# Plug-in anode module for a small end-Hall ion source

**Who and why**
- Coating shops and labs use the source to clean parts and densify films. Its anode end gets dirty and wears. They want to plug in a clean module and strip the old one at the bench.

**Goals**
- 200 a year; factory cost under €350.
- Swapped in 5 minutes, in gloves, with a flat screwdriver. Nothing may drop into the chamber.
- Beam opening at least 18 mm; no metal within 35° of the axis, measured from its edge.

**Duty**
- 300 V, 170 W continuous, no cooling water.
- Argon, oxygen or nitrogen, up to 15 sccm, supplied below 1 kPa; chamber below 0.1 Pa.
- No lubricants, no sealed pockets of air.
- At least 0.5 mm between live and earthed metal, with all play taken up.

**Room and mass**
- Under 300 g.
- Up to 16 mm above the body tube's rim when fitted. Up to 24 mm below it, except for fixings and the electrical contact.

**Existing body** (depths from the rim; angles anticlockwise from above)
- Earthed magnetic-steel tube, 69.85 mm outside, takes a 66.5 mm spigot. Key notch at 300°, 1.8 mm wide, 2.6 mm deep.
- Through holes tapped 10-32 UNF, 57.15 mm apart at 0° and 180°, starting 18.5 mm down.
- Filament posts in 5 mm sleeves, 54.4 mm apart at 45° and 225°.
- Anode supply: plain 3.2 mm socket, floating 0.3 mm sideways, 18.2 mm from the axis at 300°, 26 to 38 mm down.
- Magnet and gas port on the axis, below the module.

**Our shop**
- A small vacuum-instrument firm with general machining, sheet work and welding. Outside suppliers offer castings, ceramics, plating, heat treatment, wire erosion and standard hardware.

---

## Heat without water

The brief asks for 300 V and 170 W. With no water, nearly all the heat must leave by radiation. I estimate the anode at about 780 °C and the pole piece near 490 °C at 170 W, both to be measured. That rules out polymers and elastic seals, and makes thermal growth the main load.

The mechanical loads are small. Plugging in puts about 50 N on the contact. A 10-32 screw tightened to 1 N m pulls about 1 / (0.2 × 0.0048) = 1,000 N.

## A stack hung from the pole piece

The top plate must close the magnetic path from the body tube to the beam opening, so it is magnetic stainless 430. It also locates the module, so everything else hangs from it: three alumina tubes, the anode, an alumina washer, and two retainers with the gas distributor between them. Three 4-40 screws clamp the stack from below. A brazed stack would save screws, but it couldn't be stripped for cleaning.

Retainers as wide as the spigot would shield more of the body. Taking both from 44.2 to 66 mm adds about 50 g, even after holes for posts and screws. The module weighs 260 g, so that breaks the 300 g limit. At 44.2 mm they pass inside the posts.

The tubes set the main gap. Each is 10.2 mm long, with 5.8 mm in the anode and 1.8 mm in the pole piece, which leaves 2.6 mm between the two. The pockets also shade the tube ends from sputtered metal. The 4.8 mm pole piece keeps 3.0 mm of thread above its pockets, just over one screw diameter.

## Alumina in plain shapes only

Retainers made of alumina could touch the anode and insulate it directly. Each would then be a ceramic ground to drawing, with seats and holes, at 200 a year. The €350 aim decides against that. The retainers are turned in 304 stainless and earthed by the screws, and a plain 28 × 22 × 1.5 mm alumina washer keeps the upper one 0.8 mm off the anode. A second, identical washer lies below the distributor.

## Keeping the hot stack tight

The clamped length holds 11.7 mm of alumina, which grows about 10 millionths per kelvin less than steel. Over a 550 K rise the screws outgrow it by 11.7 × 10 × 10⁻⁶ × 550 = 0.06 mm. A rigidly clamped screw stretches only 0.02 mm even at 1,000 N, so it would go slack.

Inconel disc springs under the heads are meant to solve this. A sixth of a turn past snug squeezes each by 0.11 mm, for 130 N. About 0.05 mm of that squeeze survives when hot, for some 50 N.

## Clearance round live metal

The earthed screws pass through 5 mm holes in the anode, 1.08 mm clear. The tubes let the anode float 0.30 mm, which leaves 0.77 mm.

The anode's rim hangs round the upper retainer and screens the gap between them. A square retainer edge would sit only 0.4 mm from the rim; a 1.2 mm chamfer opens this to 0.78 mm. Under the anode, a groove shades the washer's inner edge, so that sputtered metal can't easily bridge it.

## Gas into the throat

Gas enters a 2.5 mm hole, spreads in a plenum 1.15 mm high and rises through twelve 1.5 mm holes. These lie on an 18.4 mm circle, outside the anode's 10.2 mm throat, so the gas must turn inward under the anode. The inlet is the narrowest place, at 4.9 mm². At 15 sccm the inlet and the holes together need roughly 100 Pa with cold gas, and up to twice that with hot.

The distributor is the hottest piece, at an estimated 870 °C. It lies loose between the washers, with 0.1 mm of end play and 0.5 mm on diameter. Its own growth is about 0.35 mm, so it can't burst them.

## A contact that brings its own spring

The body's socket is a plain bore, so the pin must grip. Its slit end measures 3.26 mm over the prongs for a 3.2 mm bore. Each prong closes by 0.03 mm and presses with 19 to 27 N, depending on where along the swell it bears. Their roots then see 260 to 340 MPa, past annealed 304's yield of about 205 MPa, so the contact needs a heat-resisting spring alloy. The socket floats to follow the anode's outward growth. The slit lies within 11° of the radius, so the push that shifts the socket hardly bends the prongs.

The pin stands 18.2 mm off the axis and can't be turned in one piece with the anode. A short screw draws its collar into a seat there.

## Fixings held captive

Loose screws would be simpler, but one could drop into the chamber. Each fixing screw has a slim 3.4 mm shank, and its thread has been run right through a tapped hole in the pole piece. Undone, it lifts 15.45 mm in all, until the thread meets that hole again. Gold plating stops it seizing without grease. When hot, its 304 outgrows the body's steel. Some 120 K uses up its 0.012 mm stretch, so it needs a disc spring too.

## Making two hundred a year

Stamping or casting would need tools, and the shallow seats would still need cutting. So every made piece is turned from bar:

- **Pole piece and anode:** holes, pockets and contact seat are milled or drilled, and both are passivated. The anode's 304 is non-magnetic, so it doesn't divert the field.
- **Retainers and distributor:** parted off, ground flat on the parted face and drilled in a jig. The retainers are blackened to shed heat.
- **Contact and captive screw:** turned in short stages because they are slender, then milled for slit or slot.

Tubes, washers, springs, pin and standard screws are bought.

## Building it upside down

The spring pin goes into the pole piece, then the tubes into their pockets. The contact is screwed to the anode first, because the pole piece will cover that screw. The anode follows, then washer, upper retainer, distributor, second washer and lower retainer. A stepped plug through opening and throat centres the anode while the three screws are tightened in turn. The captive screws and their washers go in last.

## Check against the brief

**Beam:** met. The opening is 20.3 mm against 18. The nearest metal in view is a captive screw's head, at 42° against 35°.

**Room and mass:** met. The module stands 13.85 of 16 mm above the rim and its stack reaches 21.1 of 24 mm below. It weighs 260 of 300 g.

**Body interfaces:** met. Spigot, screws, post holes and contact match the given sizes, and the contact enters its socket by 9.5 mm. The key's tip stands 0.4 mm proud of the tube.

**Clearance:** met. The least gap is 0.78 mm, or about 0.6 mm with the play taken up, against 0.5 mm.

**Gas:** the pressure drop is met by calculation, at up to 200 Pa against 1 kPa. The joint between the body's port and the inlet has no seal, so the share of gas lost there is to be tested. So is the hot 304's scaling in oxygen.

**No sealed air, no lubricant:** met. The contact's blind hole is vented, and the threads that users turn are gold-plated.

**170 W continuous:** missed by estimate, and to be tested. At 170 W I estimate the disc springs at 645 °C, but such springs are usually rated to about 600 °C. They and the contact's prongs may relax in long runs and need checking at each service. If the springs relax, the stack loosens but stays in its seats. Before release they need a hotter-rated alloy or a place by the cooler pole piece.

**Five-minute swap:** to be tested. Each screw takes eight turns.

**Nothing dropped:** met in normal use. A user who lifts a screw fully and keeps undoing it can still thread it out. Staking the hole's lower thread once the screw is through would prevent that.

**Cost:** not costed. Plain alumina shapes, bar-turned pieces and standard hardware serve the aim, but the €350 limit needs checking against quotes.

design.py (build123d, millimetres) builds the pieces and their assembly, and ends with product, the parts list, where each made piece names the folder of its shop programs. Its other words: bodies: what moves as one, the first standing still; joins: how the copies of a body hold; joints: a tree, each at 0 in the pose drawn; holds_by: the pair that keeps a setting, or hand, or load; flexible: thin and springy; stops: copies that meet at the end of a range; order: each copy with the way it comes from, and how far; show: about six seconds of the product at work; stands: false if it is held, hung or bolted down; mounted: what a wall, door or bench holds; part_of: the larger machine; yearly: how many are made in a year; spec: the ratings, loads, sizes and flows of such a product.

FILE: design.py
"""Plug-in anode module of an end-Hall ion source. Magnet and filament belong to the source body."""
from build123d import *


INCH = 25.4
UNC4_D, UNC4_PITCH = 0.112 * INCH, INCH / 40  # 4-40 UNC
UNF10_D, UNF10_PITCH = 0.19 * INCH, INCH / 32  # 10-32 UNF, as tapped in the source's partition plate

# Hole pattern: radii, and angles from the right-hand captive screw
CAPTIVE_R = 1.125 * INCH
CATHODE_R, CATHODE_ANGLE = 27.2, 45
STACK_R, STACK_ANGLE, STACK_COUNT = 18.2, 110, 3
KEY_ANGLE = 300  # spring pin and anode contact

# Pole piece
POLE_D, POLE_T, FLANGE_T = 2.75 * INCH, 4.8, 1.6
STEP_D = 66.5  # enters the source's body tube
OPENING_D, MOUTH_D = 20.3, 27.2  # countersunk at 90 degrees
CATHODE_D = 8.1  # an insulating gap round the filament posts, whose sleeves are about 5 across and clear the anode
POLE_POCKET = 1.8  # leaves one diameter of thread for the stack screws

# Alumina spacer tube
INSULATOR_D, INSULATOR_BORE, INSULATOR_L = INCH / 4, 3, 10.2
# The gap round a tube takes the hot anode's growth, 0.2, and shades the tube's ends from sputtered metal
POCKET_D = 6.8

# Two alumina washers: the upper parts the anode from the earthed retainers, and the distributor floats between them
RING_D, RING_BORE, RING_T = 28, 22, 1.5
RING_SEAT_D = RING_D + 0.2

# Anode
ANODE_D, ANODE_T = 46.7, 7.6
RIM_BORE, RIM_H = 45, 1.3  # screens the gap to the upper retainer
ANODE_SEAT = 0.4  # for the upper alumina washer
CONE_D = 17.8
THROAT_D, THROAT_L = 10.2, 1
SHADE_R, SHADE_W, SHADE_DEPTH = 11.6, 3, 0.7  # keeps sputtered metal from bridging that washer
ANODE_POCKET = 5.8
STANDOFF_HOLE = 5  # stays 0.75 clear of the earthed stack screws, wherever the anode floats
HEAD_SEAT_D, HEAD_SEAT_DEPTH = 5, 2.2
COLLAR_SEAT_D, COLLAR_SEAT_DEPTH, WEB_HOLE = 4.9, 4.5, 3.2

# Retainers: earthed by the stack screws, and blackened to shed heat
RETAINER_D, LOWER_T = 44.2, 2
UPPER_T, RETAINER_HOLE = 1.7, 3.2
UPPER_CHAMFER = 1.2  # stays 0.6 clear of the anode's rim, wherever that floats
UPPER_BORE, UPPER_SEAT, TRAP_DEPTH = 26.4, 0.3, 0.6  # a web between the two alumina washers takes the clamp
NOTCH_W, CONTACT_HOLE = 6, 5.5  # stay 1 clear of the contact
INLET_D, PLENUM_DEPTH = 2.5, 1  # the plenum's floor seats the lower alumina washer

# Gas distributor: alike on both sides. Its lip has 0.1 of play between the alumina washers, and a boss centres it in each
DISTRIBUTOR_D, DISTRIBUTOR_T, LIP_T = 24.8, 1.5, 0.8
BOSS_D, BOSS_H = RING_BORE - 0.5, (DISTRIBUTOR_T - LIP_T) / 2  # has room to grow when hot
JET_D, JET_R, JET_COUNT = 1.5, 9.2, 12

# Anode contact, for a 1/8 inch pin socket
CONTACT_D, CONTACT_L = INCH / 8, 26.6
SLIT_W, SLIT_L, SLIT_ANGLE = 0.5, 7.6, 109  # the slit lies nearly along the anode's growth, which so spares the prongs
LEAD_W, LEAD_L = 0.25, 0.45  # lead-in
SWELL_D, SWELL_L = 3.35, 2  # turned on the tip, and milled to an oval that bears on the prongs' backs
SOCKET_BORE, PRONG_GRIP = 3.2, 0.06  # the oval gauges 0.06 +-0.015 over the bore: each prong presses with 19 N
OVAL_SHIFT = (SOCKET_BORE + PRONG_GRIP - CONTACT_D) / 2
COLLAR_D, COLLAR_L = 4.8, 4.3  # lies wholly inside the anode
NECK_D, NECK_L = 3.6, 2.2
CONTACT_TAP_DEPTH, CONTACT_DRILL_DEPTH, UNC4_DRILL = 4.2, 5.7, 2.25  # full thread ends 0.3 past the screw's tip
VENT_D, VENT_DEPTH = 1, 5.1  # lets the vacuum into the blind hole

# Captive screw; lengths from under the head
HEAD_D, HEAD_H, HEAD_CHAMFER = 9.5, 11.1, 0.6
SLOT_W, SLOT_DEPTH, SLOT_ANGLE = 1.5, 2.4, 21
CAPTIVE_L, SHANK_D, SHANK_L, THREAD_L, POINT_L = 1.25 * INCH, 3.4, 21.4, INCH / 4, 1.6
THREAD_CHAMFER = 0.5  # starts the thread

# Bought fasteners
CAP_D, CAP_H, STACK_SCREW_L = 4.65, UNC4_D, INCH * 7 / 8  # 4-40 socket head
CAP_KEY, CAP_SOCKET, CONTACT_SCREW_L = INCH * 3 / 32, 1.5, INCH / 8
# Disc springs: squeezed 0.11 they press with 130 N each, and with 50 N once the hot screws have outgrown the alumina
SPRING_D, SPRING_BORE, SPRING_T, SPRING_FREE, SPRING_FITTED = INCH / 4, INCH / 8, 0.33, 0.51, 0.4
WASHER_D, WASHER_BORE, WASHER_T = 9.5, 5.1, 1.15
PIN_D, PIN_L, PIN_WALL, PIN_CHAMFER, PIN_SLOT = INCH / 16, INCH / 4, 0.3, 0.8, 0.18
PIN_TIP_R, PIN_Z = 35.3, (POLE_T - FLANGE_T) / 2  # keys into a notch of the body tube
PIN_HOLE_DEPTH = PIN_L - (PIN_TIP_R - STEP_D / 2)  # the pin is driven to the floor

# Heights of the undersides, with the contact's tip at 0
ANODE_Z = CONTACT_L - COLLAR_SEAT_DEPTH
UPPER_RING_Z = ANODE_Z + ANODE_SEAT - RING_T
UPPER_Z = UPPER_RING_Z + UPPER_SEAT - UPPER_T
LOWER_Z = UPPER_Z - LOWER_T
LOWER_RING_Z = UPPER_Z - PLENUM_DEPTH
DISTRIBUTOR_Z = LOWER_RING_Z + RING_T - BOSS_H
STACK_SCREW_Z = LOWER_Z - SPRING_FITTED
INSULATOR_Z = ANODE_Z + ANODE_T - ANODE_POCKET
POLE_Z = INSULATOR_Z + INSULATOR_L - POLE_POCKET
TOP_Z = POLE_Z + POLE_T
CAPTIVE_LIFT = SHANK_L - WASHER_T - POLE_T  # free travel of an undone screw

CAPTIVES = PolarLocations(CAPTIVE_R, 2, rotate=False)
CATHODES = PolarLocations(CATHODE_R, 2, CATHODE_ANGLE)
STACK = PolarLocations(STACK_R, STACK_COUNT, STACK_ANGLE)
CONTACT = PolarLocations(STACK_R, 1, KEY_ANGLE, rotate=False)
JETS = PolarLocations(JET_R, JET_COUNT)
PIN_WAY = Vector(1, 0, 0).rotate(Axis.Z, KEY_ANGLE)
UP = (Align.CENTER, Align.CENTER, Align.MIN)
DOWN = (Align.CENTER, Align.CENTER, Align.MAX)


def make_pole_piece():
    step_h, land = POLE_T - FLANGE_T, POLE_T - (MOUTH_D - OPENING_D) / 2
    with BuildPart() as pole:
        with BuildSketch(Plane.XZ):
            Polygon((OPENING_D / 2, 0), (STEP_D / 2, 0), (STEP_D / 2, step_h), (POLE_D / 2, step_h),
                    (POLE_D / 2, POLE_T), (MOUTH_D / 2, POLE_T), (OPENING_D / 2, land), align=None)
        revolve()
        with Locations(CATHODES.locations):
            Hole(CATHODE_D / 2)
        with Locations(CAPTIVES.locations):
            Hole(UNF10_D / 2)  # tapped, to keep the screws captive
        with Locations(STACK.locations):
            Hole(UNC4_D / 2)
            Cylinder(POCKET_D / 2, POLE_POCKET, align=UP, mode=Mode.SUBTRACT)
        with BuildSketch(Plane(PIN_WAY * STEP_D / 2 + (0, 0, PIN_Z), z_dir=PIN_WAY)):
            Circle(PIN_D / 2)
        extrude(amount=-PIN_HOLE_DEPTH, mode=Mode.SUBTRACT)
    return pole.part


def make_anode():
    with BuildPart() as anode:
        with BuildSketch(Plane.XZ):
            Polygon((THROAT_D / 2, 0), (RIM_BORE / 2, 0), (RIM_BORE / 2, -RIM_H), (ANODE_D / 2, -RIM_H),
                    (ANODE_D / 2, ANODE_T), (CONE_D / 2, ANODE_T), (THROAT_D / 2, THROAT_L), align=None)
            with Locations((SHADE_R, SHADE_DEPTH / 2)):
                Rectangle(SHADE_W, SHADE_DEPTH, mode=Mode.SUBTRACT)
            with Locations(((RING_SEAT_D - SHADE_W) / 2, ANODE_SEAT / 2)):
                Rectangle(SHADE_W, ANODE_SEAT, mode=Mode.SUBTRACT)
        revolve()
        with Locations((0, 0, ANODE_T)):
            with Locations(STACK.locations):
                CounterBoreHole(STANDOFF_HOLE / 2, POCKET_D / 2, ANODE_POCKET)
            with Locations(CONTACT.locations):
                CounterBoreHole(WEB_HOLE / 2, HEAD_SEAT_D / 2, HEAD_SEAT_DEPTH)
        with Locations(CONTACT.locations):
            Cylinder(COLLAR_SEAT_D / 2, COLLAR_SEAT_DEPTH, align=UP, mode=Mode.SUBTRACT)
    return anode.part


def make_upper_retainer():
    with BuildPart() as retainer:
        Cylinder(RETAINER_D / 2, UPPER_T, align=UP)
        chamfer(retainer.edges().sort_by(Axis.Z)[-1], UPPER_CHAMFER)
        with Locations((0, 0, UPPER_T)):
            CounterBoreHole(UPPER_BORE / 2, RING_SEAT_D / 2, UPPER_SEAT)
        Cylinder(RING_SEAT_D / 2, TRAP_DEPTH, align=UP, mode=Mode.SUBTRACT)
        with Locations(STACK.locations):
            Hole(RETAINER_HOLE / 2)
        with BuildSketch():
            SlotArc(Edge.make_line(PIN_WAY * STACK_R, PIN_WAY * RETAINER_D / 2), NOTCH_W)
        extrude(amount=UPPER_T, mode=Mode.SUBTRACT)
    return retainer.part


def make_lower_retainer():
    with BuildPart() as retainer:
        Cylinder(RETAINER_D / 2, LOWER_T, align=UP)
        with Locations((0, 0, LOWER_T)):
            CounterBoreHole(INLET_D / 2, RING_SEAT_D / 2, PLENUM_DEPTH)
        with Locations(STACK.locations):
            Hole(RETAINER_HOLE / 2)
        with Locations(CONTACT.locations):
            Hole(CONTACT_HOLE / 2)
    return retainer.part


def make_gas_distributor():
    with BuildPart() as distributor:
        Cylinder(BOSS_D / 2, DISTRIBUTOR_T, align=UP)
        with Locations((0, 0, BOSS_H)):
            Cylinder(DISTRIBUTOR_D / 2, LIP_T, align=UP)
        with Locations(JETS.locations):
            Hole(JET_D / 2)
    return distributor.part


def make_anode_contact():
    with BuildPart() as contact:
        with BuildSketch(Plane.XZ):  # one prong
            Polygon((0, 0), (SWELL_D / 2 - LEAD_W, 0), (SWELL_D / 2, LEAD_L), (CONTACT_D / 2, SWELL_L),
                    (CONTACT_D / 2, SLIT_L), (0, SLIT_L), align=None)
        revolve()
        split(bisect_by=Plane.ZX.offset(SLIT_W / 2))
        with Locations((0, OVAL_SHIFT)):
            Cylinder(CONTACT_D / 2, SLIT_L, align=UP, mode=Mode.INTERSECT)
        mirror(about=Plane.XZ)
        with Locations((0, 0, CONTACT_L)):
            Cylinder(CONTACT_D / 2, CONTACT_L - SLIT_L, align=DOWN)
            Cylinder(NECK_D / 2, COLLAR_L + NECK_L, align=DOWN)
            Cylinder(COLLAR_D / 2, COLLAR_L, align=DOWN)
            Hole(UNC4_D / 2, CONTACT_TAP_DEPTH)
            Hole(UNC4_DRILL / 2, CONTACT_DRILL_DEPTH)
        with Locations(Pos(Z=CONTACT_L - VENT_DEPTH) * Rot(X=90)):
            Hole(VENT_D / 2)
    return contact.part


def make_captive_screw():
    with BuildPart() as screw:
        Cylinder(HEAD_D / 2, HEAD_H, align=UP)
        chamfer(screw.edges().filter_by(GeomType.CIRCLE), HEAD_CHAMFER)
        with Locations((0, 0, -SHANK_L)):
            Cylinder(UNF10_D / 2, THREAD_L, align=DOWN)
        chamfer(screw.edges().sort_by(Axis.Z)[0], THREAD_CHAMFER)
        Cylinder(SHANK_D / 2, CAPTIVE_L - POINT_L, align=DOWN)
        with Locations((0, 0, -CAPTIVE_L)):
            Cone(0, SHANK_D / 2, POINT_L, align=UP)
        with Locations((0, 0, HEAD_H)):
            Box(2 * HEAD_D, SLOT_W, SLOT_DEPTH, align=DOWN, mode=Mode.SUBTRACT)
    return screw.part


def cap_screw(length):
    with BuildPart() as screw:
        Cylinder(CAP_D / 2, CAP_H, align=UP)
        chamfer(screw.edges().sort_by(Axis.Z)[-1], 0.2)
        Cylinder(UNC4_D / 2, length, align=DOWN)
        chamfer(screw.edges().sort_by(Axis.Z)[0], 0.4)
        with BuildSketch(Plane.XY.offset(CAP_H)):
            RegularPolygon(CAP_KEY / 2, 6, major_radius=False)
        extrude(amount=-CAP_SOCKET, mode=Mode.SUBTRACT)
    return screw.part


def ring(outside, bore, height):
    with BuildPart() as part:
        Cylinder(outside / 2, height, align=UP)
        Hole(bore / 2)
    return part.part


def make_stack_screw():
    return cap_screw(STACK_SCREW_L)


def make_contact_screw():
    return cap_screw(CONTACT_SCREW_L)


def make_insulator():
    return ring(INSULATOR_D, INSULATOR_BORE, INSULATOR_L)


def make_ring_insulator():
    return ring(RING_D, RING_BORE, RING_T)


def make_disc_spring():
    with BuildPart() as spring:  # unloaded
        with BuildSketch(Plane.XZ):
            Polygon((SPRING_D / 2, 0), (SPRING_D / 2, SPRING_T), (SPRING_BORE / 2, SPRING_FREE),
                    (SPRING_BORE / 2, SPRING_FREE - SPRING_T), align=None)
        revolve()
    return spring.part


def make_captive_washer():
    return ring(WASHER_D, WASHER_BORE, WASHER_T)


def make_spring_pin():
    with BuildPart() as pin:
        Cylinder(PIN_D / 2, PIN_L, align=DOWN)
        chamfer(pin.edges().filter_by(GeomType.CIRCLE), PIN_CHAMFER, PIN_WALL / 2)
        Hole(PIN_D / 2 - PIN_WALL)
        with Locations((0, -PIN_D / 2)):
            Box(PIN_SLOT, PIN_D, PIN_L, align=DOWN, mode=Mode.SUBTRACT)
    return pin.part


if __name__ == "__main__":
    insulator, ring_insulator = make_insulator(), make_ring_insulator()
    stack_screw, disc_spring = make_stack_screw(), make_disc_spring()
    captive_screw, captive_washer = make_captive_screw(), make_captive_washer()
    at_contact = CONTACT.locations[0]
    assembly = Compound(children=[
        Pos(Z=POLE_Z) * make_pole_piece(),  # Pole piece-1
        Pos(Z=ANODE_Z) * make_anode(),  # Anode-1
        Pos(Z=UPPER_Z) * make_upper_retainer(),  # Upper retainer-1
        Pos(Z=DISTRIBUTOR_Z) * make_gas_distributor(),  # Gas distributor-1
        Pos(Z=LOWER_Z) * make_lower_retainer(),  # Lower retainer-1
        at_contact * Rot(Z=SLIT_ANGLE) * make_anode_contact(),  # Anode contact-1
        at_contact * Pos(Z=ANODE_Z + ANODE_T - HEAD_SEAT_DEPTH) * make_contact_screw(),  # Contact screw-1
        Rot(Z=KEY_ANGLE) * Pos(PIN_TIP_R, 0, POLE_Z + PIN_Z) * Rot(Y=90) * make_spring_pin(),  # Spring pin-1
        *[at * Pos(Z=INSULATOR_Z) * insulator for at in STACK],  # Insulator
        *[Pos(Z=z) * ring_insulator for z in (UPPER_RING_Z, LOWER_RING_Z)],  # Ring insulator
        *[at * Pos(Z=LOWER_Z) * Rot(X=180) * disc_spring for at in STACK],  # Disc spring
        *[at * Pos(Z=STACK_SCREW_Z) * Rot(X=180) * stack_screw for at in STACK],  # Stack screw
        *[at * Pos(Z=TOP_Z) * captive_washer for at in CAPTIVES],  # Captive washer
        *[at * Pos(Z=TOP_Z + WASHER_T) * Rot(Z=SLOT_ANGLE) * captive_screw for at in CAPTIVES],  # Captive screw
    ])


def thread(male, d, pitch, top, bottom, x=0):
    return {"male": male, "d": d, "pitch": pitch, "from": [x, 0, top], "to": [x, 0, bottom]}


def copies(name, count):
    return [f"{name}-{n + 1}" for n in range(count)]


def both(turn, lift):
    return {"right.turn": turn, "left.turn": turn, "right.slide": lift, "left.slide": lift}


UNDO_TURNS = round(THREAD_L / UNF10_PITCH)
STEEL = "#858585 stainless steel"  # bare and matt
DARK = "#55555c blackened steel"
SIDES = (("right", 1, CAPTIVE_R), ("left", 2, -CAPTIVE_R))
ABOVE, BELOW = [0, 0, 1], [0, 0, -1]

product = {
    "name": "Anode module of an end-Hall ion source",
    "yearly": 200,
    "part_of": "end-Hall ion source",
    "stands": False,
    "mounted": ["Pole piece-1"],
    "pieces": {
        "Pole piece": {"folder": "pole_piece", "material": "stainless steel 430", "finish": STEEL,
                       "threads": [thread(False, UNF10_D, UNF10_PITCH, POLE_T, 0, x) for _, _, x in SIDES]},
        "Anode": {"folder": "anode", "material": "stainless steel 304", "finish": STEEL},
        "Upper retainer": {"folder": "upper_retainer", "material": "stainless steel 304", "finish": DARK},
        "Lower retainer": {"folder": "lower_retainer", "material": "stainless steel 304", "finish": DARK},
        "Gas distributor": {"folder": "gas_distributor", "material": "stainless steel 304", "finish": STEEL},
        "Anode contact": {"folder": "anode_contact", "material": "stainless steel 304", "finish": STEEL},
        "Captive screw": {"folder": "captive_screw", "material": "stainless steel 304", "finish": "gold",
                          "threads": [thread(True, UNF10_D, UNF10_PITCH, -SHANK_L, -SHANK_L - THREAD_L)]},
        "Insulator": {"bought": "ground alumina spacer tube 6.35 x 3 x 10.2", "material": "alumina ceramic",
                      "finish": "white ceramic", "grams": 1},
        "Ring insulator": {"bought": "ground alumina washer 28 x 22 x 1.5", "material": "alumina ceramic",
                           "finish": "white ceramic", "grams": 1.4},
        "Stack screw": {"bought": "socket head cap screw 4-40 x 7/8, gold plated", "material": "stainless steel 304",
                        "finish": "gold", "threads": [thread(True, UNC4_D, UNC4_PITCH, 0, -STACK_SCREW_L)]},
        "Contact screw": {"bought": "socket head cap screw 4-40 x 1/8, gold plated", "material": "stainless steel 304",
                          "finish": "gold", "threads": [thread(True, UNC4_D, UNC4_PITCH, 0, -CONTACT_SCREW_L)]},
        "Disc spring": {"bought": "disc spring No. 4, 6.35 x 3.18 x 0.33, free height 0.51, 130 N", "material": "Inconel 718",
                        "finish": STEEL, "grams": 0.06, "flexible": True},
        "Captive washer": {"bought": "flat washer No. 10, 5.1 x 9.5 x 1.15", "material": "stainless steel 304",
                           "finish": STEEL},
        "Spring pin": {"bought": "slotted spring pin 1/16 x 1/4 inch", "material": "stainless spring steel 301",
                       "finish": "blackened steel", "flexible": True},
    },
    # The distributor, its lower alumina washer and the captive washers have play in their places, and count with the module
    "bodies": {"module": ["Pole piece-1"], **{f"{side} screw": [f"Captive screw-{n}"] for side, n, _ in SIDES}},
    "joins": [["Spring pin-1", "Pole piece-1", "press"]],
    # Over its first eight turns a screw runs in the source's thread, which ties lift to turn and keeps it tight.
    "joints": [{"name": side, "type": "turn-slide", "on": "module", "moves": f"{side} screw",
                "at": [x, 0, TOP_Z], "axis": ABOVE, "range": [0, CAPTIVE_LIFT], "holds_by": "hand"} for side, _, x in SIDES],
    # Lifted, a screw's thread meets the tapped hole that it was run through; both threads are drawn plain
    "stops": [{"joint": f"{side}.slide", "at": CAPTIVE_LIFT, "between": [f"Captive screw-{n}", "Pole piece-1"]}
              for side, n, _ in SIDES],
    "order": [  # the stack is built upside down on the bench
        {"put": ["Pole piece-1"]},
        {"put": ["Spring pin-1"], "from": list(PIN_WAY), "travel": 10},
        {"put": copies("Insulator", STACK_COUNT), "from": BELOW, "travel": 15},
        {"group": "anode", "steps": [
            {"put": ["Anode-1"]},
            {"put": ["Anode contact-1"], "from": BELOW, "travel": 10},  # held in a collet, its slit toward the axis
            {"put": ["Contact screw-1"], "from": ABOVE, "travel": 10}]},
        {"put": ["@anode"], "from": BELOW, "travel": 15},
        {"put": ["Ring insulator-1"], "from": BELOW, "travel": 30},
        {"put": ["Upper retainer-1"], "from": BELOW, "travel": 30},
        {"put": ["Gas distributor-1"], "from": BELOW, "travel": 30},
        {"put": ["Ring insulator-2"], "from": BELOW, "travel": 30},
        {"put": ["Lower retainer-1"], "from": BELOW, "travel": 30},
        {"put": copies("Disc spring", STACK_COUNT), "from": BELOW, "travel": 20},
        {"put": copies("Stack screw", STACK_COUNT), "from": BELOW, "travel": 30},  # in turn, each 1/6 turn past snug
        {"put": copies("Captive washer", 2), "from": ABOVE, "travel": 10},
        {"put": copies("Captive screw", 2), "from": ABOVE, "travel": 40},
    ],
    "show": [
        {"move": both(UNDO_TURNS * 360, UNDO_TURNS * UNF10_PITCH), "seconds": 2},  # undone from the source body
        {"move": both(UNDO_TURNS * 360, CAPTIVE_LIFT), "seconds": 1},  # lifted, still captive
        {"move": both(UNDO_TURNS * 360, UNDO_TURNS * UNF10_PITCH), "seconds": 1},
        {"move": both(0, 0), "seconds": 2},  # tightened
    ],
    "spec": {
        "size": [POLE_D, POLE_D, TOP_Z + WASHER_T + HEAD_H], "grams": 260, "volts": 300, "watts": 170,
        "hot": {"Anode-1": 780, "Gas distributor-1": 870},  # cooled by radiation alone
        "loads": [{"on": "Anode contact-1", "newtons": 50, "way": ABOVE},  # plugging in
                  *[{"on": f"Captive screw-{n}", "newtons": 1000, "way": BELOW} for _, n, _ in SIDES]],  # tightened to 1 N m
        "mates": [["Pole piece-1", f"holes {2 * CAPTIVE_R:.2f}"]],
        "flows": [{"of": "argon", "bar": 0.01, "in": [0, 0, LOWER_Z + 0.5], "out": [0, 0, ANODE_Z + ANODE_T / 2], "bore": JET_D}],
    },
}
